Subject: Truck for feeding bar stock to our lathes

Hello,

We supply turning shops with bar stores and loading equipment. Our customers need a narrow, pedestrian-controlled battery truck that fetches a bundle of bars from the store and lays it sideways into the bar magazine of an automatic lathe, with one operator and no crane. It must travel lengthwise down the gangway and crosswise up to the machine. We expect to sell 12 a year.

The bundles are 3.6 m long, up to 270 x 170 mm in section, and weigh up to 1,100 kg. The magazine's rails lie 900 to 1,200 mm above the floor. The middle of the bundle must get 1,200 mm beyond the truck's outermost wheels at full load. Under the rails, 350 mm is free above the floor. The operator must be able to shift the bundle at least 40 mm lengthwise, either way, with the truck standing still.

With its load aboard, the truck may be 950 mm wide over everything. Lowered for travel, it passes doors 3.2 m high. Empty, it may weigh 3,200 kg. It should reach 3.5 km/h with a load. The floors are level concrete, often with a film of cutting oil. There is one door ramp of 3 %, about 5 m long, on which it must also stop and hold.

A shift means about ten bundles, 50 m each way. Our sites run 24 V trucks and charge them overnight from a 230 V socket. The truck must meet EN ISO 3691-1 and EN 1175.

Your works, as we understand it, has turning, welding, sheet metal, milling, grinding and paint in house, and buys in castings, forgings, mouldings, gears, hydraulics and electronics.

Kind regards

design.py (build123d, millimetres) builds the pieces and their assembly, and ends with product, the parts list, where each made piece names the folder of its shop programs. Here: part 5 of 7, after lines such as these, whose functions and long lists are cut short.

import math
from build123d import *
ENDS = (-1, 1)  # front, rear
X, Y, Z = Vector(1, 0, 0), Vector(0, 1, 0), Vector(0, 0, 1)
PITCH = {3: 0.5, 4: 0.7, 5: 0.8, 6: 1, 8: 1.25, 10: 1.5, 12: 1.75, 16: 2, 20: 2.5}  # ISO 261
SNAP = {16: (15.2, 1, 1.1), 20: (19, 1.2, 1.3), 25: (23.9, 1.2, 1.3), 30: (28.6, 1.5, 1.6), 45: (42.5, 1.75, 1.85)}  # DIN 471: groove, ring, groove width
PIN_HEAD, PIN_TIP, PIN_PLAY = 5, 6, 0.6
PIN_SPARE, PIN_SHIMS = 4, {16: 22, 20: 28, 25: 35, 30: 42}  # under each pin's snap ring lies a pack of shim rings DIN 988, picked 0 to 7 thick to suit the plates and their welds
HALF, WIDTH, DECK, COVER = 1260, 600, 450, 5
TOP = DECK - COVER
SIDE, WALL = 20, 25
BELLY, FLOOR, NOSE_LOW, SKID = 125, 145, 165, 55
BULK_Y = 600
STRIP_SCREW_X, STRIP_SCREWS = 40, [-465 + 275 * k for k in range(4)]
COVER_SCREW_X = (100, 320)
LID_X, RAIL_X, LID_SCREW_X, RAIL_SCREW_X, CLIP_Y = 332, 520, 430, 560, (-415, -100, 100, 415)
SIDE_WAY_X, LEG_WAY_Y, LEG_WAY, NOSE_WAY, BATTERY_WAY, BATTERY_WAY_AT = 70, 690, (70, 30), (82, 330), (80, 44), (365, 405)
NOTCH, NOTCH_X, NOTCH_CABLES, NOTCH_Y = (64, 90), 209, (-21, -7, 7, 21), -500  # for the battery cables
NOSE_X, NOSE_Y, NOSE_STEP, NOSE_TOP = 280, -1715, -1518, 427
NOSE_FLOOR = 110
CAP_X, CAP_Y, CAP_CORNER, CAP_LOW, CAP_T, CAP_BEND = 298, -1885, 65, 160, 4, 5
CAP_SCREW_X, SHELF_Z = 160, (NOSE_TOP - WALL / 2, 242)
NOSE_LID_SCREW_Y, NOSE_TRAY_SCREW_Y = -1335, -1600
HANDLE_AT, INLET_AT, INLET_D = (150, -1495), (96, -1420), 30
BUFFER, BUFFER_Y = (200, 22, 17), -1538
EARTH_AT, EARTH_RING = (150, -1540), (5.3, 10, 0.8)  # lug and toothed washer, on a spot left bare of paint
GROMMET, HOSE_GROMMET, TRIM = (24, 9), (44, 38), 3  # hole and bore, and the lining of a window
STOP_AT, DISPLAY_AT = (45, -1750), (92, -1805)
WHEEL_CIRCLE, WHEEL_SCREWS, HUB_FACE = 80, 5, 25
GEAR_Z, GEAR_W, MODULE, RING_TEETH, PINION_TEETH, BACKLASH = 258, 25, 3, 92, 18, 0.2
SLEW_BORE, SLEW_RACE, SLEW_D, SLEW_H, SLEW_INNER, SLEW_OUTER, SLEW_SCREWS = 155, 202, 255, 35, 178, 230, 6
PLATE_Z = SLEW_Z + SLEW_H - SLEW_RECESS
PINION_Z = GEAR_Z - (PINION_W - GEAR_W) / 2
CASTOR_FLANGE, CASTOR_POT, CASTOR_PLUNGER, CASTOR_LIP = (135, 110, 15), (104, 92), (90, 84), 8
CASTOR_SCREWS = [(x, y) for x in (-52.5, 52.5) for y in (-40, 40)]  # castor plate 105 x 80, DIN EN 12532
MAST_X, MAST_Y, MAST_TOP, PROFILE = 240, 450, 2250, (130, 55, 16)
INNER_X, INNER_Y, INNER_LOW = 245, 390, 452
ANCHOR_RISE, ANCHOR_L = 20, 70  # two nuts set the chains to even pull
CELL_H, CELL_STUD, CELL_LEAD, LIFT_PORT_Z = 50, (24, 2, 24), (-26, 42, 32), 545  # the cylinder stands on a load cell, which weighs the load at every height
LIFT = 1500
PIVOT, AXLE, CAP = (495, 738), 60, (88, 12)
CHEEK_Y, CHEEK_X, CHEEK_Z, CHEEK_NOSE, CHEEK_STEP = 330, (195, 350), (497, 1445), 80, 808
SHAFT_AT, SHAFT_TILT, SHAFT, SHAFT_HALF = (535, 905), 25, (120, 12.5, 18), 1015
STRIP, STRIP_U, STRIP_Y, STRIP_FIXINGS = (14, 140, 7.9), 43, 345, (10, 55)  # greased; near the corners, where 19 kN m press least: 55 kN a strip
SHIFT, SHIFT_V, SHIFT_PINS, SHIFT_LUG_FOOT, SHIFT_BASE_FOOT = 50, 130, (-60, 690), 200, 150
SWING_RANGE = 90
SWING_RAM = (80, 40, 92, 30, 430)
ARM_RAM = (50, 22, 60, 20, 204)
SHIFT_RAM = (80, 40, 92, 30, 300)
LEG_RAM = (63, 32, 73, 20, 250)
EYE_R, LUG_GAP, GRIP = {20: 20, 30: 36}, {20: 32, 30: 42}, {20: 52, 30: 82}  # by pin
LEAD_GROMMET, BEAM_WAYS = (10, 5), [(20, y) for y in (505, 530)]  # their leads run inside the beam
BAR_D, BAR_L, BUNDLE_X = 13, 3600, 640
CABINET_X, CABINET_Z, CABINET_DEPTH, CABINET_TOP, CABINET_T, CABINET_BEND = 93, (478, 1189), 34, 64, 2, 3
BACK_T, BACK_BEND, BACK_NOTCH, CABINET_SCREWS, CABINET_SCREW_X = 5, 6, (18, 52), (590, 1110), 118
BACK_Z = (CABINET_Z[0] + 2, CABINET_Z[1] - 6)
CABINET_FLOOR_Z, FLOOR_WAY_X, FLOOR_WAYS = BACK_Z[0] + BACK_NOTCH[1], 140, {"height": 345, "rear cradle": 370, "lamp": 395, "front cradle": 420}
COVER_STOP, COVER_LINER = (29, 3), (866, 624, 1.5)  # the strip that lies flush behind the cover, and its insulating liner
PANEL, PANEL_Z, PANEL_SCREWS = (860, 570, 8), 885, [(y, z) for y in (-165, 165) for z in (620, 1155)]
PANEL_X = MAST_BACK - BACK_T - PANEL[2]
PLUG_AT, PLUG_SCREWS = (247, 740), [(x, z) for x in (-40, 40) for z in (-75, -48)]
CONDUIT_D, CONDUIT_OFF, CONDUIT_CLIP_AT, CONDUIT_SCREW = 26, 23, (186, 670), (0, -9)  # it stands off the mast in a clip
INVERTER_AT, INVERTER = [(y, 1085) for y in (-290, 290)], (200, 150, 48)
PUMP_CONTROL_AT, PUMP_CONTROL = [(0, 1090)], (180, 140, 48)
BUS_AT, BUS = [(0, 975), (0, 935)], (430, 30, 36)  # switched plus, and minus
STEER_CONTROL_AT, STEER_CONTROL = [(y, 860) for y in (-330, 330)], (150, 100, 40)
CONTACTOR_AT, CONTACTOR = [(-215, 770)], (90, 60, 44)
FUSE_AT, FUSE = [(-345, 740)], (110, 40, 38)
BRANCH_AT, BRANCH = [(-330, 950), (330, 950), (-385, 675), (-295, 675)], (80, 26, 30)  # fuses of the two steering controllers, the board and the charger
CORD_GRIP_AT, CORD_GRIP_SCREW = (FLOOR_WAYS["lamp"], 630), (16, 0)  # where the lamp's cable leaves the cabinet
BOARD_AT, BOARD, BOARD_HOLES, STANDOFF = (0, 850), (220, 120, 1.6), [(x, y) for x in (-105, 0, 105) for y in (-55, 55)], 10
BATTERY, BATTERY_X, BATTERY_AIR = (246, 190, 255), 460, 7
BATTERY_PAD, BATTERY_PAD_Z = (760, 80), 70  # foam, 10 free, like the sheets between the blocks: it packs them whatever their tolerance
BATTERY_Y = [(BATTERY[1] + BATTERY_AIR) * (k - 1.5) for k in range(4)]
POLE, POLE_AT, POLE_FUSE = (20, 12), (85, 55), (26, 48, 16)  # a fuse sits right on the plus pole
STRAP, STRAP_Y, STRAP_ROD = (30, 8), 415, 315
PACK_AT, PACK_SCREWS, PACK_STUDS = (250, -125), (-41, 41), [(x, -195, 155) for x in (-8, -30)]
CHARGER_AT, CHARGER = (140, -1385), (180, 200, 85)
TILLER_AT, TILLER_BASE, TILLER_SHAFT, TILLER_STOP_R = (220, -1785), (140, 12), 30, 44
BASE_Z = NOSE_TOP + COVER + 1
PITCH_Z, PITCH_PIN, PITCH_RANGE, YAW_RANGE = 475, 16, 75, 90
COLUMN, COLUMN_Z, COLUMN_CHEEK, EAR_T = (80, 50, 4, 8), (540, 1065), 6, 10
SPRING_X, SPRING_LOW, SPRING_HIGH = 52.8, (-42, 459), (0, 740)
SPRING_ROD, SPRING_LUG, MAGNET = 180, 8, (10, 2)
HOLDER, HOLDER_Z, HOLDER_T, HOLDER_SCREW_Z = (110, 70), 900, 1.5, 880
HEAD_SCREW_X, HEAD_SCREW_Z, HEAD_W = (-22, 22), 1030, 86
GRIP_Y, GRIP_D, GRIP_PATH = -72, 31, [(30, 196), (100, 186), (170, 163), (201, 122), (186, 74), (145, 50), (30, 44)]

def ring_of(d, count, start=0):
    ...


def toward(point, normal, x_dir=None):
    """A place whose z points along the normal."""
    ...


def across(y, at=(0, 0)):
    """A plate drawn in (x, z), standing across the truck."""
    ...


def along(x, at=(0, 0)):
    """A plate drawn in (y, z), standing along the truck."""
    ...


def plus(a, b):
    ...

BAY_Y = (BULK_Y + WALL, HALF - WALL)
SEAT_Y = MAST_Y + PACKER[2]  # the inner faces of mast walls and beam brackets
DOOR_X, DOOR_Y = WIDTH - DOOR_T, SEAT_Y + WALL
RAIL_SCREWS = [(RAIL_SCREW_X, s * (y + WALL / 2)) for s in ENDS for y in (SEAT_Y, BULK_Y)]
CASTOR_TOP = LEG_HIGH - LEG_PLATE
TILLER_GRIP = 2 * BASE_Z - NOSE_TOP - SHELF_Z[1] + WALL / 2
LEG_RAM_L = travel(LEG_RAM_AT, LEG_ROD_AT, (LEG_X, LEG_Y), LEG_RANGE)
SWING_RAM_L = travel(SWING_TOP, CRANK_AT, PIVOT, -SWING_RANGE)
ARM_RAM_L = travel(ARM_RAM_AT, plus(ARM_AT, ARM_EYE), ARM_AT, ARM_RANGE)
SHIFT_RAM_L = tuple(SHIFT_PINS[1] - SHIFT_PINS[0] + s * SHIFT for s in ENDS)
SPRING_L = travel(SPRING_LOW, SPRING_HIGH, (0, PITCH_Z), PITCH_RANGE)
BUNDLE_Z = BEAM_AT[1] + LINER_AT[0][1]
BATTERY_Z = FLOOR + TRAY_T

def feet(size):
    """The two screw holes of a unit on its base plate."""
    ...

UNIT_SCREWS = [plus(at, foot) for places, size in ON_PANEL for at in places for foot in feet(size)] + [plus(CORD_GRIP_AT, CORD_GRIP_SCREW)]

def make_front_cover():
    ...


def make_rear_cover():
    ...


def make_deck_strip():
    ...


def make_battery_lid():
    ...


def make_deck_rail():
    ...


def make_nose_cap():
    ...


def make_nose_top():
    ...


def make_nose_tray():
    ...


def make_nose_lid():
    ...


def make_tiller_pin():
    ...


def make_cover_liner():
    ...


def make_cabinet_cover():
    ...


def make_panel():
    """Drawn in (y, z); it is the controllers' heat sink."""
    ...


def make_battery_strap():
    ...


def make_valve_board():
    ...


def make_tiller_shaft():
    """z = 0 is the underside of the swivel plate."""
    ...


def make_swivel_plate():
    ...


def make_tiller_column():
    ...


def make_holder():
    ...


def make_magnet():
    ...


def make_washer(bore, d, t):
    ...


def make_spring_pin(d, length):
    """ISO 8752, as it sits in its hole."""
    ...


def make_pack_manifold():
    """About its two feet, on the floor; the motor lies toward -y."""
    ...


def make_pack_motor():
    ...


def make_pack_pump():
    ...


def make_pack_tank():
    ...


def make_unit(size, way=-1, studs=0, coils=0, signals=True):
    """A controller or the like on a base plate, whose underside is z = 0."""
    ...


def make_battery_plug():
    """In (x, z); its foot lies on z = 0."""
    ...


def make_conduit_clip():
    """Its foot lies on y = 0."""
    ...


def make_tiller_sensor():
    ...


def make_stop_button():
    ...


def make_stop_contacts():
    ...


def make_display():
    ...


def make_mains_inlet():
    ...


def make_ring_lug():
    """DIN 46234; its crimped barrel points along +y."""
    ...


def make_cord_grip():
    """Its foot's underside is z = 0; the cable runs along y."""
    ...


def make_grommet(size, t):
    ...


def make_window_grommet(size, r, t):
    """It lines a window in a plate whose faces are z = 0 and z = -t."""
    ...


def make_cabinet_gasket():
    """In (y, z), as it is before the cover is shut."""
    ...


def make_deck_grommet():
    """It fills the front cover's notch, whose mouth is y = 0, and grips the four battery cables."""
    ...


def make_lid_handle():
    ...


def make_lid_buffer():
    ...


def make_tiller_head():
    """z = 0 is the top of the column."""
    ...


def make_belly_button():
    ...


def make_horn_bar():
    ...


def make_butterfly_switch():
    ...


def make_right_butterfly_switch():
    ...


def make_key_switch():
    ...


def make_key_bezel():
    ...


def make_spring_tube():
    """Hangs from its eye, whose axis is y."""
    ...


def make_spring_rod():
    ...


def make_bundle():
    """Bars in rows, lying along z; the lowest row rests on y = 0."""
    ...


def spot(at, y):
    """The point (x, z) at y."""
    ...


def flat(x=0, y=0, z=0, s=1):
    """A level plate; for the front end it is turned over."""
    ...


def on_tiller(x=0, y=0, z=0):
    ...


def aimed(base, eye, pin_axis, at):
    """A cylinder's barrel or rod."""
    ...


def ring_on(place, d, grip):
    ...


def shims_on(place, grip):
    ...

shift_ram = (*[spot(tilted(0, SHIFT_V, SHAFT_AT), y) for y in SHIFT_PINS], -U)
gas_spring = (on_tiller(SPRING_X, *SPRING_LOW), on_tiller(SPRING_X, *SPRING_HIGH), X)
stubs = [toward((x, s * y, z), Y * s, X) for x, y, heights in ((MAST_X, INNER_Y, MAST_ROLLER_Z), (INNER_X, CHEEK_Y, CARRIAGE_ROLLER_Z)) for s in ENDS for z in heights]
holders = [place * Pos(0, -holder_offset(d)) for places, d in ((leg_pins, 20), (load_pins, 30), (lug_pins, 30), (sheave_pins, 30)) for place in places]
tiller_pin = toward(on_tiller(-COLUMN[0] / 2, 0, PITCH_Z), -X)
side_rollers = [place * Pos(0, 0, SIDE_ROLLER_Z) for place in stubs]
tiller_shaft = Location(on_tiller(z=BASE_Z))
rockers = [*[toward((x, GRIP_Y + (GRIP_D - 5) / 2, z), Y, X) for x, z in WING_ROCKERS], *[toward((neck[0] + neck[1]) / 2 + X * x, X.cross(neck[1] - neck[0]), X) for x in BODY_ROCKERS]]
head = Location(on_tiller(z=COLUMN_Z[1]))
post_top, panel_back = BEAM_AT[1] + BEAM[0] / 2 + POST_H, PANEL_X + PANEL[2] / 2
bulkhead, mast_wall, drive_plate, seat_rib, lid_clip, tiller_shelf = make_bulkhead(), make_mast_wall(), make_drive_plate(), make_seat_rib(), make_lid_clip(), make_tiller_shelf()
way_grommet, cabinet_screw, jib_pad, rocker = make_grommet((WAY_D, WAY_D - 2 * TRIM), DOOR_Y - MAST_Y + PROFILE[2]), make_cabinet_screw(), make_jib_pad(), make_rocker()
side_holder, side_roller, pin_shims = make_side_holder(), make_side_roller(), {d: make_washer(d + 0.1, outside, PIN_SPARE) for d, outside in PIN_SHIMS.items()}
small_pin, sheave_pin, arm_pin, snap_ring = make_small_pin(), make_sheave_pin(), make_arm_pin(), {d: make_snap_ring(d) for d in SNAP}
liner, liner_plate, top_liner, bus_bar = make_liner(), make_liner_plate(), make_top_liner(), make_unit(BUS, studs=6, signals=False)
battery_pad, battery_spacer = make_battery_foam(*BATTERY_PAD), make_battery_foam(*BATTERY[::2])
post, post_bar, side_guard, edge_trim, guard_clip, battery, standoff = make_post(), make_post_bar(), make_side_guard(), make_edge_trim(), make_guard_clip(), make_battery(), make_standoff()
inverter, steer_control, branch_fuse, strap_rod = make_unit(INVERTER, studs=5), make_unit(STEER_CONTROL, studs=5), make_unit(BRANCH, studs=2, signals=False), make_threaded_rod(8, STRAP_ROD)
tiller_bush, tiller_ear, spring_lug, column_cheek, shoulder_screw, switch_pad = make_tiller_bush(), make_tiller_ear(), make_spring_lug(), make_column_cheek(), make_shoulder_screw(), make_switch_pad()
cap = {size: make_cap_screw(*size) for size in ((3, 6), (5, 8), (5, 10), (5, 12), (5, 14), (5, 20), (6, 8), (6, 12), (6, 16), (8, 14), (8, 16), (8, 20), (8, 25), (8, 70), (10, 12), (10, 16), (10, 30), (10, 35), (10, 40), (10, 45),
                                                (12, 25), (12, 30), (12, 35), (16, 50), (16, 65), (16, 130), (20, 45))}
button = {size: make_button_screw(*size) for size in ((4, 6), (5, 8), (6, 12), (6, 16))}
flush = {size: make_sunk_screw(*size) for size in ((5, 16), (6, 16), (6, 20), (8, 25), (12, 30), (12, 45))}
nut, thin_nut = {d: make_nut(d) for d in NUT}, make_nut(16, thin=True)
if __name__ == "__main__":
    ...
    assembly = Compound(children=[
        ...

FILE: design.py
        *[along(BATTERY_X + side * (BATTERY[0] + BATTERY_AIR) / 2, (0, BATTERY_Z + BATTERY_PAD_Z)) * battery_pad for side in ENDS],  # Battery pad
        *[across((a + b) / 2, (BATTERY_X, BATTERY_Z + BATTERY[2] / 2)) * battery_spacer for a, b in zip(BATTERY_Y, BATTERY_Y[1:])],  # Battery spacer
        flat(BATTERY_X, 0, BATTERY_Z + BATTERY[2] + STRAP[1] / 2) * make_battery_strap(),  # Battery strap-1
        *[Location((BATTERY_X, s * STRAP_Y, BELLY - 14 + STRAP_ROD)) * strap_rod for s in ENDS],  # Strap rod
        *[flat(BATTERY_X, s * STRAP_Y, z, way) * nut[8] for z, way in ((BELLY, -1), (BATTERY_Z + BATTERY[2] + STRAP[1], 1)) for s in ENDS],  # Strap nut
        across(-DOOR_Y, BATTERY_WAY_AT) * make_window_grommet(BATTERY_WAY, 15, WALL),  # Battery grommet-1
        Location((*PACK_AT, FLOOR)) * make_pack_manifold(),  # Pack manifold-1
        Location((*PACK_AT, FLOOR)) * make_pack_motor(),  # Pack motor-1
        Location((*PACK_AT, FLOOR)) * make_pack_pump(),  # Pack pump-1
        Location((*PACK_AT, FLOOR)) * make_pack_tank(),  # Pack tank-1
        *[toward((PACK_AT[0] + x, PACK_AT[1], BELLY), -Z) * cap[10, 35] for x in PACK_SCREWS],  # Pack screw

        Location((*CHARGER_AT, NOSE_LOW + NOSE_FLOOR)) * make_unit(CHARGER, way=1),  # Charger-1
        *[Location((*plus(CHARGER_AT, foot), NOSE_LOW + NOSE_FLOOR + 5)) * cap[5, 12] for foot in feet(CHARGER)],  # Charger screw
        Location((*EARTH_AT, NOSE_LOW + NOSE_FLOOR)) * make_washer(*EARTH_RING),  # Earth lock washer-1
        Location((*EARTH_AT, NOSE_LOW + NOSE_FLOOR + EARTH_RING[2])) * make_ring_lug(),  # Earth lug-1
        Location((*EARTH_AT, NOSE_LOW + NOSE_FLOOR + 2 * EARTH_RING[2])) * cap[5, 10],  # Earth screw-1
        across(-MAST_Y, PLUG_AT) * make_battery_plug(),  # Battery plug-1
        *[across(-MAST_Y - 5, plus(PLUG_AT, at)) * button[6, 12] for at in PLUG_SCREWS],  # Plug screw
        Location(spot(CONDUIT_CLIP_AT, -MAST_Y)) * make_conduit_clip(),  # Conduit clip-1
        across(-MAST_Y - 2, plus(CONDUIT_CLIP_AT, CONDUIT_SCREW)) * button[5, 8],  # Conduit screw-1
        along(panel_back) * make_panel(),  # Panel-1
        *[toward((PANEL_X, y, z), -X) * cap[5, 14] for y, z in PANEL_SCREWS],  # Panel screw
        *[along(PANEL_X, at) * inverter for at in INVERTER_AT],  # Inverter
        along(PANEL_X, PUMP_CONTROL_AT[0]) * make_unit(PUMP_CONTROL, studs=3),  # Pump controller-1
        *[along(PANEL_X, at) * bus_bar for at in BUS_AT],  # Bus bar
        *[along(PANEL_X, at) * steer_control for at in STEER_CONTROL_AT],  # Steering controller
        along(PANEL_X, CONTACTOR_AT[0]) * make_unit(CONTACTOR, studs=2),  # Main contactor-1
        along(PANEL_X, FUSE_AT[0]) * make_unit(FUSE, studs=2, signals=False),  # Main fuse-1
        *[along(PANEL_X, at) * branch_fuse for at in BRANCH_AT[:2]],  # Steering fuse
        along(PANEL_X, BRANCH_AT[2]) * branch_fuse,  # Control fuse-1
        along(PANEL_X, BRANCH_AT[3]) * branch_fuse,  # Charger fuse-1
        along(PANEL_X, CORD_GRIP_AT) * make_cord_grip(),  # Cord grip-1
        *[toward((PANEL_X - 5, y, z), -X) * cap[5, 12] for y, z in UNIT_SCREWS],  # Unit screw
        *[toward((PANEL_X, *plus(BOARD_AT, at)), -X) * standoff for at in BOARD_HOLES],  # Standoff
        toward((PANEL_X - STANDOFF, *BOARD_AT), -X, -Y) * make_valve_board(),  # Valve board-1
        *[toward((PANEL_X - STANDOFF - BOARD[2], *plus(BOARD_AT, at)), -X) * cap[3, 6] for at in BOARD_HOLES],  # Board screw
        along(CABINET_X, (0, sum(CABINET_Z) / 2)) * make_cabinet_cover(),  # Cabinet cover-1
        along(CABINET_X + CABINET_T + COVER_LINER[2] / 2, (0, (CABINET_FLOOR_Z + BACK_Z[1]) / 2 - 2)) * make_cover_liner(),  # Cover liner-1
        along(CABINET_X + CABINET_T) * make_cabinet_gasket(),  # Cabinet gasket-1
        *[toward((CABINET_SCREW_X, s * MAST_Y, z), Y * s) * cabinet_screw for s in ENDS for z in CABINET_SCREWS],  # Cabinet screw

        flat(z=DECK - COVER / 2) * make_front_cover(),  # Front cover-1
        Location((NOTCH_X, -DOOR_Y - 2, DECK)) * make_deck_grommet(),  # Deck grommet-1
        flat(z=DECK - COVER / 2) * make_rear_cover(),  # Rear cover-1
        flat(z=DECK - COVER / 2) * make_deck_strip(),  # Deck strip-1
        flat(z=DECK - COVER / 2) * make_battery_lid(),  # Battery lid-1
        flat(z=DECK - COVER / 2) * make_deck_rail(),  # Deck rail-1
        *[Location((x, s * (y + WALL / 2), DECK)) * flush[6, 16] for s in ENDS for x in COVER_SCREW_X for y in (BULK_Y, BAY_Y[1])],  # Cover screw
        *[Location((LID_SCREW_X, s * (SEAT_Y + WALL / 2), DECK)) * flush[6, 16] for s in ENDS],  # Lid screw
        *[Location((*at, DECK)) * flush[6, 16] for at in RAIL_SCREWS],  # Rail screw
        *[Location((STRIP_SCREW_X, y, DECK)) * button[6, 16] for y in STRIP_SCREWS],  # Strip screw
        *[flat(RAIL_X + 14, y, DECK + 1) * lid_clip for y in CLIP_Y],  # Lid clip
        *[Location((RAIL_X + 14, y, DECK + 2)) * button[5, 8] for y in CLIP_Y],  # Clip screw
        flat(z=DECK - COVER / 2) * make_nose_lid(),  # Nose lid-1
        *[Location((x, NOSE_LID_SCREW_Y, DECK)) * button[6, 16] for x in (SIDE / 2, NOSE_X - SIDE / 2)],  # Nose lid screw
        Location((*INLET_AT, DECK)) * make_mains_inlet(),  # Mains inlet-1
        Location((*INLET_AT, TOP - 6)) * make_washer(INLET_D, 40, 6),  # Inlet nut-1
        Location((*HANDLE_AT, DECK)) * make_lid_handle(),  # Lid handle-1
        *[Location((HANDLE_AT[0] + x, HANDLE_AT[1] + 10, DECK + 2)) * button[5, 8] for x in (-22, 22)],  # Handle screw
        flat(z=NOSE_TOP + COVER / 2) * make_nose_tray(),  # Nose tray-1
        Location((0, BUFFER_Y, NOSE_TOP + COVER)) * make_lid_buffer(),  # Lid buffer-1
        Location((TILLER_AT[0], NOSE_Y + 55, NOSE_TOP + COVER)) * make_grommet(GROMMET, COVER),  # Grommet-1
        *[Location((x, NOSE_TRAY_SCREW_Y, NOSE_TOP + COVER)) * flush[6, 16] for x in (SIDE / 2, NOSE_X - SIDE / 2)],  # Tray screw
        flat(z=CAP_LOW) * make_nose_cap(),  # Nose cap-1
        flat(z=NOSE_TOP + COVER / 2) * make_nose_top(),  # Nose top-1
        *[toward((CAP_SCREW_X, CAP_Y, z), -Y) * button[6, 12] for z in SHELF_Z],  # Nose cap screw
        Location((*STOP_AT, NOSE_TOP + COVER)) * make_washer(22.3, 70, 1),  # Stop collar-1
        Location((*STOP_AT, NOSE_TOP + COVER + 1)) * make_stop_button(),  # Stop button-1
        Location((*STOP_AT, NOSE_TOP)) * make_stop_contacts(),  # Stop contacts-1
        Location((*DISPLAY_AT, NOSE_TOP + COVER)) * make_display(),  # Display-1
        Location((*DISPLAY_AT, NOSE_TOP - 8)) * make_washer(52, 62, 8),  # Display nut-1

        *[toward(on_tiller(z=z + way * WALL / 2), Z * way) * tiller_bush for z, way in zip(SHELF_Z, (1, -1))],  # Tiller bush
        Location(on_tiller(z=SHELF_Z[1] - WALL / 2)) * make_tiller_sensor(),  # Tiller sensor-1
        *[toward(on_tiller(x, 0, SHELF_Z[1] - WALL / 2 - 5), -Z) * cap[5, 12] for x in (-32, 32)],  # Sensor screw
        tiller_shaft * make_tiller_shaft(),  # Tiller shaft-1
        tiller_shaft * Pos(0, 0, -TILLER_GRIP - PIN_SPARE - PIN_PLAY - PIN_TIP - MAGNET[1]) * make_magnet(),  # Sensor magnet-1
        Location(on_tiller(z=BASE_Z + TILLER_BASE[1] / 2)) * make_swivel_plate(),  # Swivel plate-1
        Location(on_tiller(0, TILLER_STOP_R, NOSE_TOP + 1)) * make_spring_pin(10, 16),  # Stop pin-1
        *[toward(on_tiller(s * (COLUMN[0] / 2 - COLUMN_CHEEK - 0.4 - EAR_T / 2), 0, PITCH_Z), X, Y) * tiller_ear for s in ENDS],  # Tiller ear
        *[toward(on_tiller(COLUMN[0] / 2 + gap + SPRING_LUG / 2, *at), X, Y) * spring_lug for at, gap in ((SPRING_LOW, 0.4), (SPRING_HIGH, 0))],  # Spring lug
        *[toward(on_tiller(COLUMN[0] / 2 + gap + SPRING_LUG, *at), X) * shoulder_screw for at, gap in ((SPRING_LOW, 0.4), (SPRING_HIGH, 0))],  # Shoulder screw
        aimed(*gas_spring, gas_spring[0]) * make_spring_rod(),  # Gas spring rod-1
        aimed(*gas_spring, gas_spring[1]) * make_spring_tube(),  # Gas spring-1
        *[toward(on_tiller(s * (COLUMN[0] - COLUMN_CHEEK) / 2, 0, PITCH_Z), X, Y) * column_cheek for s in ENDS],  # Column cheek
        Location(on_tiller(z=sum(COLUMN_Z) / 2)) * make_tiller_column(),  # Tiller column-1
        tiller_pin * make_tiller_pin(),  # Tiller pin-1
        ring_on(tiller_pin, PITCH_PIN, COLUMN[0]) * snap_ring[PITCH_PIN],  # Snap ring 16-1
        shims_on(tiller_pin, COLUMN[0]) * pin_shims[PITCH_PIN],  # Pin shims 16-1
        toward(on_tiller(0, -COLUMN[1] / 2 - HOLDER[1], HOLDER_Z), Y, -X) * make_holder(),  # Holder-1
        *[toward(on_tiller(s * (COLUMN[0] / 2 + HOLDER_T), -10, HOLDER_SCREW_Z), X * s) * button[4, 6] for s in ENDS],  # Holder screw
        head * make_tiller_head(),  # Tiller head-1
        head * make_belly_button(),  # Belly button-1
        head * make_horn_bar(),  # Horn bar-1
        head * along(-HEAD_W / 2 - 15, (GRIP_Y, GRIP_PATH[0][1] - 2)) * make_butterfly_switch(),  # Butterfly switch-1
        head * along(HEAD_W / 2 + 15, (GRIP_Y, GRIP_PATH[0][1] - 2)) * make_right_butterfly_switch(),  # Right butterfly switch-1
        *[head * place * rocker for place in rockers],  # Rocker
        *[head * toward((s * 122, GRIP_Y, 140 - 68 * 62 / 118), (s * 68, 0, 118), (118, 0, -s * 68)) * switch_pad for s in ENDS],  # Switch pad
        head * toward((0, -112, 140), (0, -50, 6)) * make_key_switch(),  # Key switch-1
        head * toward((0, -112, 140), (0, -50, 6)) * make_key_bezel(),  # Key bezel-1
        *[toward(on_tiller(x, COLUMN[1] / 2, HEAD_SCREW_Z), Y) * button[6, 12] for x in HEAD_SCREW_X],  # Head screw
        across(0, (BUNDLE_X, BUNDLE_Z)) * make_bundle(),  # Bar bundle-1
    ])

    # ---- The product ----

    def made(material, finish, names):
        return {name: {"folder": name.lower().replace(" ", "_"), "material": material, "finish": finish} for name in names.split(", ")}

    def standard(size, names, finish=None):
        return {name: {"bought": size, **({"finish": finish} if finish else {})} for name in names.split(", ")}

    def bought(name, finish, grams, material="steel", *threads):
        return {"bought": name, "finish": finish, "material": material, "grams": grams, **({"threads": list(threads)} if threads else {})}

    def thread(d, start, way, length, male=False, pitch=None):
        return {"male": male, "d": d, "pitch": pitch or PITCH[d], "from": list(start), "to": list(Vector(start) + way * length)}

    def some(name, count, k=1):
        """The k-th run of so many copies; 1 is the front end's, 2 the rear's."""
        return [f"{name}-{count * (k - 1) + i + 1}" for i in range(count)]

    def one(k, names):
        return [f"{name}-{k}" for name in names.split(", ")]

    def put(copies, way=None, travel=100):
        copies = [copies] if isinstance(copies, str) else copies
        if isinstance(way, list):
            return {"put": copies, "path": [list(move) for move in way]}
        return {"put": copies, "from": list(way), "travel": travel} if way else {"put": copies}

    def group(name, *steps):
        return {"group": name, "steps": list(steps)}

    def welds(copy, others):
        return [[copy, other, "weld"] for other in others]  # MAG fillet welds

    def joint(name, kind, on, moves, at, axis, limits=None, **more):
        return {"name": name, "type": kind, "on": on, "moves": moves, "at": list(at), "axis": list(axis), **({"range": list(limits)} if limits else {}), **more}

    def cylinder(name, on, works, ram, lengths):
        """A barrel that swings on its pin, a rod that slides in it, and the pin that closes the loop."""
        base, eye, axis = ram
        drawn = (eye - base).length
        joints.extend([joint(f"{name} barrel", "hinge", on, f"{name} barrel", base, axis), joint(f"{name} rod", "slide", f"{name} barrel", f"{name} rod", eye, (eye - base).normalized(), [length - drawn for length in lengths])])
        loops.append({"between": [f"{name} rod", works], "at": list(eye), "axis": list(axis)})

    def acting(ram, lengths, extra):
        """Each is ordered with the stroke that ends its joint's range."""
        return f"double-acting hydraulic cylinder {ram[0]}/{ram[1]} x {lengths[1] - lengths[0]:.0f} with {extra}"

    def ringed(d, n):
        return one(n, f"Pin shims {d}, Snap ring {d}")

    def pinned(size, d, n, way):
        return [put(f"{size} pin-{n}", way, GRIP[d] + 16), *[put(copy, -way, 14) for copy in ringed(d, n)]]

    def holding(n):
        """The n-th axle holder with its screws."""
        return [f"Axle holder-{n}", *some("Axle holder screw", 2, n)]

    def secured(copy, n, way, travel, aside=6, away=()):
        """A slotted pin, its axle holder and the holder's screws."""
        side, out = holders[n - 1].y_axis.direction, holders[n - 1].z_axis.direction
        return [put(copy, way, travel), put(f"Axle holder-{n}", [side * -aside, out * 25, *away]), put(some("Axle holder screw", 2, n), [out * 25, *away])]

    def roller_parts(k):
        return [copy for name in ("Roller stub", "Roller bearing", "Snap ring 45", "Roller shims", "Side roller holder") for copy in some(name, 4, k)]

    S355, ORANGE, BLACK, ZINC = "structural steel S355", "#e8681a paint", "#24272b paint", "zinc steel"
    DRIVE_UNIT = "wheel drive unit: AC motor 24 V 0.85 kW with speed sensor, helical-bevel gearbox 30:1, two-stage spring-applied brake 24 V 2 x 4 N m, the second stage 0.6 s late on its own capacitor"
    STEERING = "angled planetary servo gearmotor 24 V 0.5 kW 3000 rpm 40:1, 50 Nm, with absolute encoder and holding brake"
    SLEWING, ROLLER, SHEAVE = "sealed four-point ball slewing ring 155 x 255 x 35", "sealed mast roller bearing 45 x 88.4", "leaf chain sheave 85 and twin hose pulley 120 on sealed roller bearings"
    SIDE_GUIDE = "axial roller 26 in its holder 35 x 25, for a combined bearing 45 x 88.4"
    CASTOR = "sprung swivel castor with four free wheels 150 x 35, trail 55, Vulkollan, 2000 kg, disc springs 1.4 kN/mm"
    HOOK = "forged weld-on load hook 750 kg, EN 1677, with sprung safety latch"
    LIFT_CYLINDER = "single-acting hydraulic cylinder 63/45 x 750 with hose-burst valve"
    SWING_CYLINDER = acting(SWING_RAM, SWING_RAM_L, "spherical eyes and counterbalance valves")
    ARM_CYLINDER = acting(ARM_RAM, ARM_RAM_L, "load-holding valves and an end switch 24 V")
    SHIFT_CYLINDER, LEG_CYLINDER = acting(SHIFT_RAM, SHIFT_RAM_L, "eye and clevis"), acting(LEG_RAM, LEG_RAM_L, "pilot-operated check valves and shock relief valves at 21 MPa")
    PACK = "hydraulic power unit: DC motor 24 V 2.2 kW, gear pump 7 l/min 18 MPa, manifold with relief valve, 10 l tank"
    HEAD, GAS = "tiller head 24 V with CAN, butterfly switches, six proportional rockers, belly button, horn, tilt switch and key switch", "gas spring 10/22 x 60, 1000 N"
    STOP, DISPLAY = "emergency stop button 22 mm, 2 NC, 24 V 10 A", "battery discharge display 52 mm, 24 V"
    INLET = "mains inlet 230 V 6 A with fuse and sealing cap, M30 bush"

    pieces = {
        **made(S355, ORANGE, "Side plate, Floor, Recess wall, Recess end, Deck ledge, Load wall, Bulkhead, Mast wall, Corner wall, Front spine, Rear spine, Front wall, Rear wall, Drive plate, Ballast plate, Gear wall, Cylinder seat, Seat rib"),
        **made(S355, ORANGE, "Leg deck, Leg pad, Leg pad cap, Leg lug, Leg cylinder lug, Nose side, Nose floor, Nose wall, Nose gusset, Tiller shelf, Side ballast, Front ballast, Rear ballast"),
        **made(S355, ORANGE, "Leg bottom, Leg top, Leg web, Leg end, Leg hub, Leg crank, Leg skirt, Axle cap, Deck rail"),
        **made(S355, ORANGE, "Front rail, Rear rail, Middle cross, Top cross, Head cheek, Mast anchor lug, Cylinder guide, Front inner rail, Rear inner rail, Crown, Sheave lug, Mast tie, Roller stub"),
        **made(S355, ORANGE, "Carriage cheek, Axle seat, Carriage bridge, Carriage bar, Swing lug, Swing gusset, Carriage anchor lug, Shaft housing, Swing crank, Shaft boss, Carrying shaft, Shaft end, Shift cylinder lug, Shift saddle, Shift lug"),
        **made(S355, ORANGE, "Jib plate, Jib ring, Jib web, Jib key, Jib tube, Jib end, Jib cheek, Jib splice, Arm bracket, Extra arm, Hook block"),
        **made(S355, ORANGE, "Beam, Beam bracket, Cradle plate, Cradle collar, Cradle web, Post, Side guard"),
        **made(S355, BLACK, "Nose bar, Cradle stub, Tiller shaft, Swivel plate, Tiller ear, Spring lug, Column cheek, Tiller column"),
        **made(S355, "steel", "Packer, Jib pad"),
        **made("mild steel S235", BLACK, "Front cover, Rear cover, Deck strip, Battery lid, Nose lid, Nose tray, Nose cap, Nose top, Battery tray, Battery strap, Guard clip, Gear guard, Guide plate, Liner plate"),
        **made("mild steel S235", ORANGE, "Cabinet back, Cabinet floor, Cabinet roof, Cabinet cover, Cover stop"),
        **made("alloy steel 42CrMo4", "blackened steel", "Ring gear, Pinion"),
        **made("alloy steel 42CrMo4", ZINC, "Kingpin, Main axle, Small pin, Large pin, Leg pin, Lug pin, Sheave pin, Arm pin, Tiller pin"),
        **made("phosphor bronze", "bronze", "Leg bush, Shaft bush, Arm bush, Eye bush, Tiller bush"),
        **made("stainless steel 304", "stainless steel", "Lid clip, Holder, Strip shim"),
        **made("aluminium 6061-T6", "aluminium", "Panel, Post bar"),
        **made("rubber NBR", "black rubber", "Liner"),
        **made("HDPE", "white plastic", "Top liner"),
        **made("PC V0", "black plastic", "Cover liner"),
        **made("PC", "clear", "Clear guard"),
        **made("FR4", "green", "Valve board"),
        # Cap screws are of class 10.9, and those in tapped holes go in with threadlocker
        **standard("ISO4762 M3x6", "Board screw"),
        **standard("ISO4762 M5x8", "Leg cam screw, Height switch screw"),
        **standard("ISO4762 M5x10", "Earth screw"),
        **standard("ISO4762 M5x12", "Leg switch screw, Stow switch screw, Jib valve screw, Inclinometer screw, Charger screw, Unit screw, Sensor screw, Well screw, Cradle switch screw"),
        **standard("ISO4762 M5x14", "Panel screw"),
        **standard("ISO4762 M5x20", "Slide strip screw"),
        **standard("ISO4762 M6x8", "Keeper screw"),
        **standard("ISO4762 M6x12", "Post screw"),
        **standard("ISO4762 M6x16", "Stub screw", ZINC),
        **standard("ISO4762 M8x14", "Axle holder screw"),
        **standard("ISO4762 M8x16", "Pole screw"),
        **standard("ISO4762 M8x20", "Pinion screw, Lamp screw"),
        **standard("ISO4762 M8x25", "Steering motor screw"),
        **standard("ISO4762 M8x70", "Ring gear screw"),
        **standard("ISO4762 M10x12", "Jib stop screw"),
        **standard("ISO4762 M10x16", "Stow cam screw"),
        **standard("ISO4762 M10x30", "Lift cylinder screw"),
        **standard("ISO4762 M10x35", "Pack screw"),
        **standard("ISO4762 M10x40", "Slewing ring screw"),
        **standard("ISO4762 M10x45", "Drive plate screw"),
        **standard("ISO4762 M12x25", "Jib key screw"),
        **standard("ISO4762 M12x25", "Top guide screw", ORANGE),
        **standard("ISO4762 M12x30", "Wheel screw, Guide screw"),
        **standard("ISO4762 M12x35", "Bracket screw, Tie screw, Castor screw"),
        **standard("ISO4762 M16x50", "End ballast screw"),
        **standard("ISO4762 M16x65", "Side ballast screw"),
        **standard("ISO4762 M16x130", "Jib bolt", ZINC),
        **standard("ISO4762 M20x45", "Mast screw"),
        **standard("ISO7380 M4x6", "Holder screw"),
        **standard("ISO7380 M5x8", "Clip screw, Handle screw, Conduit screw", ZINC),
        **standard("ISO7380 M6x12", "Plug screw, Nose cap screw, Head screw, Gear guard screw", ZINC),
        **standard("ISO7380 M6x16", "Guard screw, Strip screw, Nose lid screw", ZINC),
        **standard("ISO10642 M5x16", "Battery tray screw"),
        **standard("ISO10642 M6x16", "Skirt screw, Cover screw, Lid screw, Rail screw, Tray screw, Liner screw"),
        **standard("ISO10642 M6x20", "Top liner screw"),
        **standard("ISO10642 M8x25", "Door screw"),
        **standard("ISO10642 M12x30", "Cap screw", ORANGE),
        **standard("ISO10642 M12x45", "Crown screw"),
        **standard("ISO7040 M8", "Strap nut"),
        **standard("ISO7040 M16", "Anchor nut, Jib nut"),
        **standard("ISO4035 M16", "Anchor lock nut"),
        **standard(f"ROD M8x{STRAP_ROD}", "Strap rod"),
        **{f"Snap ring {d}": {"bought": f"circlip DIN 471 {d} x {SNAP[d][1]}", "finish": "blackened steel", "material": "spring steel", "flexible": True} for d in SNAP},
        "Stop pin": bought("slotted spring pin ISO 8752 10 x 16", "blackened steel", 6, "spring steel"),
        "Sensor magnet": bought("disc magnet 10 x 2, magnetised across its diameter", "chrome", 1.2),
        "Roller shims": bought("pack of shim rings DIN 988 25 x 35, 2 thick", "steel", 7),
        "Axle shims": bought("pack of shim rings DIN 988 60 x 75, 3 thick", "steel", 37),
        "Leg shims": bought("pack of shim rings DIN 988 40 x 50, 3 thick", "steel", 16),
        **{f"Pin shims {d}": bought(f"pack of shim rings DIN 988 {d} x {outside}, {PIN_SPARE} thick", ZINC, grams) for (d, outside), grams in zip(PIN_SHIMS.items(), (6, 9, 15, 21))},
        "Axle holder": bought("axle holder DIN 15058 20 x 5", ZINC, 42),
        "Cabinet screw": bought("slotted shoulder screw DIN 923 M5, shoulder 7 x 4", ORANGE, 4, "steel", thread(5, (0, 0, 0), -Z, 7, True)),
        "Cabinet gasket": bought("self-adhesive EPDM foam gasket 14 x 8, cut to length", "black rubber", 50, "foam"),
        "Deck plug": bought("blanking plug for a 34 hole", "black plastic", 4, "TPE"),
        "Lead clamp": bought("screw-down cable cleat for 4 x 12", "black plastic", 90, "PA6"),
        "Loom clamp": bought("screw-down stand-off clamp for a 42 loom", "black plastic", 30, "PA6"),
        "Way grommet": bought("rubber sleeve grommet 50 x 44, 44 long", "black rubber", 30, "rubber"),
        "Lead grommet": bought("rubber cable grommet with strain relief, 10 x 5", "black rubber", 1, "rubber"),
        "Hook washer": bought("bronze thrust washer 20 x 36 x 2", "bronze", 12, "phosphor bronze"),
        "Load hook": bought(HOOK, ORANGE, 240),
        "Hook latch": bought(HOOK, ZINC, 22),
        "Latch spring": {**bought(HOOK, "stainless steel", 1, "spring steel"), "flexible": True},
        "Lid buffer": bought("self-adhesive rubber buffer strip 22 x 17, cut to length", "black rubber", 85, "rubber"),
        "Conduit clip": bought("screw-down stand-off clip for a 26 mm conduit", "stainless steel", 14, "stainless steel"),
        "Grommet": bought("rubber cable grommet 24 x 9", "black rubber", 6, "rubber"),
        "Hose grommet": bought("rubber grommet 44 x 38", "black rubber", 9, "rubber"),
        "Cabinet grommet": bought("rubber membrane cable entry 610 x 48 with strain relief, pierced for each lead", "black rubber", 290, "rubber"),
        "Battery grommet": bought("rubber grommet strip for a 25 mm edge, cut to length", "black rubber", 30, "rubber"),
        "Deck grommet": bought("split rubber cable grommet with strain relief, 4 x 12", "black rubber", 45, "rubber"),
        "Earth lock washer": bought("toothed lock washer DIN 6798 A 5.3", ZINC, 0.3, "spring steel"),
        "Earth lug": bought("crimp ring lug DIN 46234 5 x 2.5", "copper", 1, "copper"),
        "Cord grip": bought("screw-down cord grip for a 5 mm cable", "black plastic", 4, "PA6"),
        "Grease nipple": bought("grease nipple DIN 71412 A M6", ZINC, 3, "steel", thread(6, (0, 0, 0), -Z, 5, True)),
        "Slide strip": bought("steel slide strip with a PTFE composite face, 14 x 140 x 7.9", "dark grey paint", 118, "steel", *[thread(5, (0, y, 0), Z, STRIP[2]) for y in STRIP_FIXINGS]),
        "Pinion washer": bought("large washer DIN 7349 M8 x 30", ZINC, 15),
        "Standoff": bought("hexagon spacer M3 x 10, male and female", "brass", 2, "brass", thread(3, (0, 0, 0), -Z, 6, True), thread(3, (0, 0, STANDOFF), -Z, 6)),
        "Shoulder screw": bought("shoulder screw 8 x M6 for a gas spring's eye", ZINC, 8, "steel", thread(6, (0, 0, 0), -Z, SPRING_LUG - 0.5, True)),
        "Gearbox": bought(DRIVE_UNIT, "dark grey paint", 14000, "cast iron", *[thread(8, (x, y, GEAR_Z), -Z, 18) for x, y in ring_of(SLEW_INNER, SLEW_SCREWS)]),
        "Wheel hub": bought(DRIVE_UNIT, "steel", 3000, "steel", *[thread(12, (x, y, HUB_FACE), Z, 17.8) for x, y in ring_of(WHEEL_CIRCLE, WHEEL_SCREWS)]),
        "Drive motor": bought(DRIVE_UNIT, "aluminium", 11000),
        "Drive brake": bought(DRIVE_UNIT, "blackened steel", 3200),
        "Drive wheel": bought("drive wheel 230 x 75, polyurethane tyre on iron", "#7a4a22 plastic", 7000, "cast iron"),
        "Slewing inner ring": bought(SLEWING, "steel", 3300),
        "Slewing outer ring": bought(SLEWING, "steel", 4600, "steel", *[thread(10, (x, y, SLEW_H), -Z, 22) for x, y in ring_of(SLEW_OUTER, SLEW_SCREWS)]),
        "Steering motor": bought(STEERING, BLACK, 6400),
        "Steering shaft": bought(STEERING, "steel", 450, "steel", thread(8, (0, 0, PINION_Z + 0.5 - PLATE_Z - WALL), Z, 19)),
        "Castor pot": bought(CASTOR, ZINC, 2900, "steel", *[thread(12, (x, y, CASTOR_TOP), -Z, CASTOR_FLANGE[2]) for x, y in CASTOR_SCREWS]),
        "Castor plunger": bought(CASTOR, "steel", 1800),
        "Castor spring": bought(CASTOR, "blackened steel", 1100, "spring steel"),
        "Castor fork": bought(CASTOR, ZINC, 1900),
        "Castor wheels": bought(CASTOR, "#7a4a22 plastic", 8900),
        "Roller bearing": bought(ROLLER, "steel", 340),
        "Mast roller": bought(ROLLER, "steel", 680),
        "Side roller holder": bought(SIDE_GUIDE, "steel", 125),
        "Side roller": bought(SIDE_GUIDE, "steel", 52),
        "Sheave bearing": bought(SHEAVE, "steel", 460),
        "Sheave": bought(SHEAVE, ZINC, 1400),
        "Hose pulley": bought(SHEAVE, "black plastic", 550, "PA6"),
        "Chain anchor": bought("leaf chain anchor M16 for 15.9 pitch", "blackened steel", 310, "steel", thread(16, (0, 0, 0), -Z, ANCHOR_L, True)),
        "Lift cylinder": bought(LIFT_CYLINDER, "#4b4f55 paint", 22500, "steel", thread(CELL_STUD[0], (0, 0, 0), Z, CELL_STUD[2] + 4, False, CELL_STUD[1])),
        "Load cell": bought("compression load cell 50 kN, 24 V, 4 to 20 mA, with flange and stud M24 x 2", "stainless steel", 2300, "stainless steel", thread(CELL_STUD[0], (0, 0, CELL_H), Z, CELL_STUD[2], True, CELL_STUD[1])),
        "Load pin": bought("load pin 30 x 82, 100 kN, 24 V, 4 to 20 mA", "stainless steel", 520, "stainless steel"),
        "Lift rod": bought(LIFT_CYLINDER, "chrome", 11000, "steel", thread(12, (0, 0, 0), -Z, 26)),
        "Swing cylinder": bought(SWING_CYLINDER, BLACK, 10500),
        "Swing rod": bought(SWING_CYLINDER, "chrome", 6200),
        "Arm cylinder": bought(ARM_CYLINDER, ORANGE, 2400),
        "Arm rod": bought(ARM_CYLINDER, "chrome", 1300),
        "Shift cylinder": bought(SHIFT_CYLINDER, BLACK, 9500),
        "Shift rod": bought(SHIFT_CYLINDER, "chrome", 7200),
        "Leg cylinder": bought(LEG_CYLINDER, BLACK, 4400),
        "Leg rod": bought(LEG_CYLINDER, "chrome", 2800),
        "Pack manifold": bought(PACK, "aluminium", 3600, "aluminium", *[thread(10, (x, 0, 0), Z, 18) for x in PACK_SCREWS]),
        "Pack motor": bought(PACK, BLACK, 11000),
        "Pack pump": bought(PACK, "aluminium", 1500, "aluminium"),
        "Pack tank": bought(PACK, "white plastic", 9000, "HDPE"),
        "Valve block": bought("proportional valve block, 4 coils 24 V 0.8 A: lift, lower, legs out and in", "aluminium", 3500, "aluminium"),
        "Jib valve block": bought("proportional valve block, 6 coils 24 V 0.8 A: swing, arms with flow divider, side shift", "blackened steel", 6500, "aluminium"),
        "Battery": bought("gel battery block 6 V 160 Ah", "#8d9296 plastic", 29000, "PP", thread(8, (*POLE_AT, BATTERY[2] + POLE[1]), -Z, POLE[1])),
        "Battery fuse": bought("battery terminal fuse 200 A in its insulated holder", "#a8322a plastic", 70, "PA6"),
        "Battery pad": bought("self-adhesive EPDM foam strip 80 x 10, cut to length", "black rubber", 90, "foam"),
        "Battery spacer": bought("EPDM foam sheet 10 thick, cut to size", "black rubber", 95, "foam"),
        "Charger": bought("on-board charger 24 V 25 A with a drive-away contact, open on the mains", "aluminium", 3200, "aluminium"),
        "Battery plug": bought("traction battery plug and socket DIN 43589 160 A with handle", "black plastic", 900, "PA6"),
        "Inverter": bought("AC traction inverter 24 V 150 A with CAN and two brake outputs", "#22324a plastic", 1700, "aluminium"),
        "Pump controller": bought("DC pump controller 24 V 200 A with CAN", "#22324a plastic", 1400, "aluminium"),
        "Steering controller": bought("three-phase servo steering controller 24 V 45 A with CAN, encoder input and brake output", "#22324a plastic", 700, "aluminium"),
        "Bus bar": bought("insulated bus bar 250 A with six capped studs", "black plastic", 750, "PA6"),
        "Main contactor": bought("main contactor 200 A, coil 24 V 12 W", "black plastic", 600, "PA6"),
        "Main fuse": bought("strip fuse 160 A in its holder", "#a8322a plastic", 180, "PA6"),
        **{f"{name} fuse": bought(f"strip fuse {amps} A in its holder", "#a8322a plastic", 60, "PA6") for name, amps in (("Steering", 50), ("Control", 15), ("Charger", 30))},
        "Leg switch": bought("dual inductive switch 24 V PNP, four wires, 5 mm range, on a stand-off foot", "#d8b21c plastic", 110, "PA6"),
        **{f"{name} switch": bought(f"inductive switch 24 V PNP, three wires, 5 mm range, with flange and {nose} nose", "aluminium", 90, "aluminium") for name, nose in (("Stow", "long"), ("Height", "short"))},
        "Cradle switch": bought("inductive switch for all metals 24 V PNP, normally closed, three wires, 8 mm range, with flange", "aluminium", 90, "aluminium"),
        "Inclinometer": bought("inclination sensor 24 V, 0 to 120 degrees, 4 to 20 mA", "black plastic", 90, "PA6"),
        "Sensor box": bought("sensor distribution box 24 V, six ports", "#d8b21c plastic", 180, "PA6"),
        "Tiller sensor": bought("magnetic angle sensor 5 V with two opposed channels, 0.5 to 4.5 V", "black plastic", 150, "PA6"),
        "Warning lamp": bought("LED warning spot 24 V 6 W", "black plastic", 420, "aluminium"),
        "Stop button": bought(STOP, "#d8432e plastic", 45, "PA6", thread(22, (0, 0, 0), -Z, 24, True, 1.5)),
        "Stop contacts": bought(STOP, "black plastic", 50, "PA6", thread(22, (0, 0, 0), -Z, 22, False, 1.5)),
        "Stop collar": bought("yellow backing disc 70 for an emergency stop", "#ecd93c plastic", 4, "PC"),
        "Display": bought(DISPLAY, "black plastic", 90, "PC", thread(52, (0, 0, 0), -Z, 45, True, 1.5)),
        "Display nut": bought(DISPLAY, "black plastic", 8, "PA6", thread(52, (0, 0, 0), Z, 8, False, 1.5)),
        "Mains inlet": bought(INLET, "black plastic", 40, "PA6", thread(INLET_D, (0, 0, 0), -Z, 20, True, 1.5)),
        "Inlet nut": bought(INLET, "black plastic", 4, "PA6", thread(INLET_D, (0, 0, 0), Z, 6, False, 1.5)),
        "Lid handle": bought("lid handle with locating tongue", "stainless steel", 150, "stainless steel"),
        "Edge trim": bought("edge protection clip profile for 3 mm sheet", "black rubber", 120, "rubber"),
        "Gas spring": bought(GAS, BLACK, 170),
        "Gas spring rod": bought(GAS, "chrome", 110),
        "Tiller head": bought(HEAD, "#26292d plastic", 2100, "PA6-GF30", *[thread(6, (x, COLUMN[1] / 2 - COLUMN[2], HEAD_SCREW_Z - COLUMN_Z[1]), -Y, 12) for x in HEAD_SCREW_X]),
        "Belly button": bought(HEAD, "#c8304a plastic", 60, "PA6"),
        "Horn bar": bought(HEAD, "#e8901a plastic", 20, "PA6"),
        **{name: bought(HEAD, "#e8901a plastic", 45, "PA6") for name in ("Butterfly switch", "Right butterfly switch")},
        "Rocker": bought(HEAD, "#8d9296 plastic", 6, "PA6"),
        "Key bezel": bought(HEAD, "black plastic", 4, "PA6"),
        "Switch pad": bought(HEAD, "#d5d5cd plastic", 10, "PA6"),
        "Key switch": bought(HEAD, "chrome", 10),
        "Bar bundle": {**bought("bundle of brass bars 13 x 3600", "brass", 1060000, "brass"), "prop": True},
    }

    head_parts = [*one(1, "Tiller head, Belly button, Horn bar, Key switch, Key bezel, Butterfly switch, Right butterfly switch"), *some("Switch pad", 2), *some("Rocker", len(rockers))]

    bodies = {
        "chassis": [],
        "inner mast": [*one(1, "Front inner rail, Rear inner rail, Crown, Crown screw, Mast tie, Lift rod"), *some("Tie screw", 2), *some("Sheave lug", 4), *some("Sheave bearing", 2), *some("Sheave pin", 2), *holding(8), *holding(9), *roller_parts(1)],
        "carriage": [*one(1, "Carriage bridge, Carriage bar, Main axle, Stow switch, Jib valve block, Sensor box"), *some("Jib valve screw", 4), *some("Carriage cheek", 2), *some("Axle seat", 2), *some("Axle shims", 2), *some("Swing lug", 4), *some("Swing gusset", 2),
                     *some("Carriage anchor lug", 2), *some("Chain anchor", 2, 2), *some("Anchor lock nut", 2, 2), *some("Anchor nut", 2, 2),
                     *some("Axle cap", 2, 3), *some("Cap screw", 2, 3), *some("Stow switch screw", 2), *some("Load pin", 2), *holding(3), *holding(4), *roller_parts(2)],
        "housing": ["Shaft housing-1", "Stow cam screw-1", *some("Swing crank", 4), *some("Shaft boss", 2), *some("Shaft bush", 4), *some("Grease nipple", 2, 2), *some("Slide strip", 16), *some("Slide strip screw", 32), *some("Shift cylinder lug", 2),
                    *some("Lug pin", 3), *holding(5), *holding(6), *holding(7), *some("Strip shim", 16), "Inclinometer-1", *some("Inclinometer screw", 2)],
        "jibs": [*one(1, "Carrying shaft, Shift saddle, Shift lug, Large pin"), *ringed(30, 1), *some("Shaft end", 2), *some("Small pin", 2, 2), *ringed(20, 3), *ringed(20, 4), *some("Jib pad", 8),
                 *[copy for name in ("Jib plate", "Jib ring", "Jib web", "Jib key screw", "Jib cheek", "Jib splice", "Arm bracket") for copy in some(name, 4)],
                 *[copy for k in (1, 2) for copy in (*one(k, "Jib key, Jib tube, Jib end, Hose grommet, Jib bolt, Jib nut, Jib stop screw, Arm pin, Keeper screw"), *ringed(25, k))]],
        "tiller fork": [*one(1, "Tiller shaft, Sensor magnet, Swivel plate, Stop pin, Spring lug, Shoulder screw"), *some("Tiller ear", 2), *ringed(30, 2)],
        "tiller": [*one(1, "Tiller column, Tiller pin, Holder"), *ringed(PITCH_PIN, 1), *head_parts, *one(2, "Spring lug, Shoulder screw"), *[copy for name in ("Column cheek", "Holder screw", "Head screw") for copy in some(name, 2)]],
        "shift barrel": ["Shift cylinder-1"],
        "shift rod": ["Shift rod-1"],
        "gas spring barrel": ["Gas spring-1"],
        "gas spring rod": ["Gas spring rod-1"],
        "bundle": ["Bar bundle-1"],
        **{f"roller {n}": [f"Mast roller-{n}"] for n in range(1, 9)},
        **{f"side roller {n}": [f"Side roller-{n}"] for n in range(1, 9)},
    }
    joints = [
        joint("lift", "slide", "chassis", "carriage", (INNER_X, 0, CHEEK_Z[0]), Z, (0, LIFT)),
        joint("inner mast", "slide", "chassis", "inner mast", (INNER_X, 0, INNER_LOW), Z, (0, LIFT / 2)),
        joint("jib swing", "hinge", "carriage", "housing", spot(PIVOT, 0), Y, (0, SWING_RANGE)),
        joint("side shift", "slide", "housing", "jibs", spot(SHAFT_AT, 0), Y, (-SHIFT, SHIFT)),
        joint("tiller yaw", "hinge", "chassis", "tiller fork", on_tiller(z=BASE_Z), Z, (-YAW_RANGE, YAW_RANGE), holds_by="hand"),
        joint("tiller pitch", "hinge", "tiller fork", "tiller", on_tiller(z=PITCH_Z), X, (0, PITCH_RANGE), holds_by=["Gas spring-1", "Gas spring rod-1"]),  # 40 N m against 30 of weight: it rises when let go
        {**joint("bundle", "turn-slide", "chassis", "bundle", (BUNDLE_X, 0, 0), Z, about=list(Y), loose=True, after={"lift": 560, "bundle.slide": 500}), "range": {"slide": [0, 700], "turn": [0, 35]}},
        *[joint(f"roller {n}", "hinge", "inner mast" if n < 5 else "carriage", f"roller {n}", place.position, Y) for n, place in enumerate(stubs, 1)],
        *[joint(f"side roller {n}", "hinge", "inner mast" if n < 5 else "carriage", f"side roller {n}", place.position, X) for n, place in enumerate(side_rollers, 1)],
    ]
    springs, stops = [], []
    loops, couples = [], [{"follows": "inner mast", "drive": "lift", "ratio": 0.5, "cable": True}]
    cylinder("shift", "housing", "jibs", shift_ram, SHIFT_RAM_L)
    cylinder("gas spring", "tiller", "tiller fork", (gas_spring[1], gas_spring[0], X), SPRING_L)
    drives = [  # a cylinder's brake is the valve that locks its oil in
        {"joint": "lift", "by": ["Lift cylinder-1", "Lift rod-1"], "rated": 22000, "peak": 26000, "speed": 75, "brake": True},  # 63 bore at 150 and 180 bar, halved by the chains
        {"joint": "jib swing", "by": ["Swing cylinder-1", "Swing rod-1"], "rated": 24000, "peak": 27000, "speed": 3.3, "brake": True},  # this cylinder and its twin on their shortest lever, 150, at 160 and 180 bar
        {"joint": "side shift", "by": ["Shift cylinder-1", "Shift rod-1"], "rated": 60000, "peak": 67800, "speed": 23, "brake": True},  # pulling, at 160 and 180 bar; at full reach the strips ask 44000 at a friction of 0.10, 62000 at 0.14
    ]
    joins = [
        *welds("Floor-1", ["Recess wall-1", *some("Corner wall", 2), *some("Mast wall", 2), *some("Bulkhead", 2)]),
        *welds("Recess wall-1", ["Recess end-1", "Cylinder seat-1", *some("Seat rib", 2), *some("Mast wall", 2), *some("Bulkhead", 2)]),
        *welds("Cabinet back-1", [*one(1, "Cabinet floor, Cabinet roof"), *some("Cover stop", 2)]),
        *welds("Cylinder seat-1", some("Seat rib", 2)),
        *welds("Side plate-1", [*one(1, "Recess end, Deck ledge, Front wall, Rear wall, Nose floor, Nose wall, Nose bar"), *some("Bulkhead", 2), *some("Ballast plate", 2), "Gear wall-1", "Gear wall-3"]),
        *welds("Nose side-1", one(1, "Front wall, Nose floor, Nose wall, Nose bar, Nose gusset")),
        *welds("Front wall-1", one(1, "Nose floor, Nose gusset")),
        *welds("Nose wall-1", some("Tiller shelf", 2)),
        *welds("Carriage bridge-1", [*some("Carriage cheek", 2), *some("Swing lug", 4), *some("Swing gusset", 2), *some("Carriage anchor lug", 2)]),
        *welds("Carriage bar-1", some("Carriage cheek", 2)),
        *welds("Crown-1", [*one(1, "Front inner rail, Rear inner rail"), *some("Sheave lug", 4)]),
        *welds("Middle cross-1", some("Mast anchor lug", 2)),
        *welds("Shaft housing-1", [*some("Swing crank", 4), *some("Shift cylinder lug", 2)]),
        *welds("Carrying shaft-1", ["Shift saddle-1", *some("Shaft end", 2)]),
        *welds("Shift saddle-1", ["Shift lug-1"]),
        *welds("Beam-1", [*some("Beam bracket", 2), *some("Post", 2), "Cradle collar-2", "Cradle collar-3"]),
        *welds("Swivel plate-1", ["Tiller shaft-1", "Spring lug-1", *some("Tiller ear", 2)]),
        *welds("Tiller column-1", ["Spring lug-2", *some("Column cheek", 2)]),
        *welds("Nose cap-1", ["Nose top-1"]),
        ["Stop pin-1", "Swivel plate-1", "press"],
        *[[*one(1, pair), "glue"] for pair in ("Sensor magnet, Tiller shaft", "Cover liner, Cabinet cover", "Cabinet gasket, Cabinet cover", "Lid buffer, Nose tray")],
        ["Battery pad-1", "Battery tray-1", "glue"], ["Battery pad-2", "Load wall-1", "glue"],
        *[[*one(n, "Liner, Liner plate"), "glue"] for n in range(1, 5)],
        *[[*one(1, pair), "press"] for pair in ("Grommet, Nose tray", "Cabinet grommet, Cabinet back", "Battery grommet, Mast wall", "Deck grommet, Front cover")],
        *[[f"Tiller bush-{k}", f"Tiller shelf-{k}", "press"] for k in (1, 2)],
        *[[f"{name}-{n}", f"Roller stub-{n}", "press"] for name in ("Roller bearing", "Side roller holder") for n in range(1, 9)],
        *[[f"Lead grommet-{n}", seat, "press"] for n, seat in enumerate([*some("Cradle stub", 2), *["Beam-1"] * len(BEAM_WAYS), *["Cabinet floor-1"] * len(FLOOR_WAYS)], 1)],
    ]
    chassis_steps = [
        put("Floor-1"), put("Recess wall-1", -X), put("Cylinder seat-1", Z), put(some("Seat rib", 2), X), put(some("Mast wall", 2), Z, 350), put(some("Corner wall", 2), Z, 350), put("Recess end-1", -X), put("Bulkhead-1", -Y), put("Bulkhead-2", Y),
    ]
    running_gear, cradle_steps, upper_steps, jib_steps = [], [], [], []
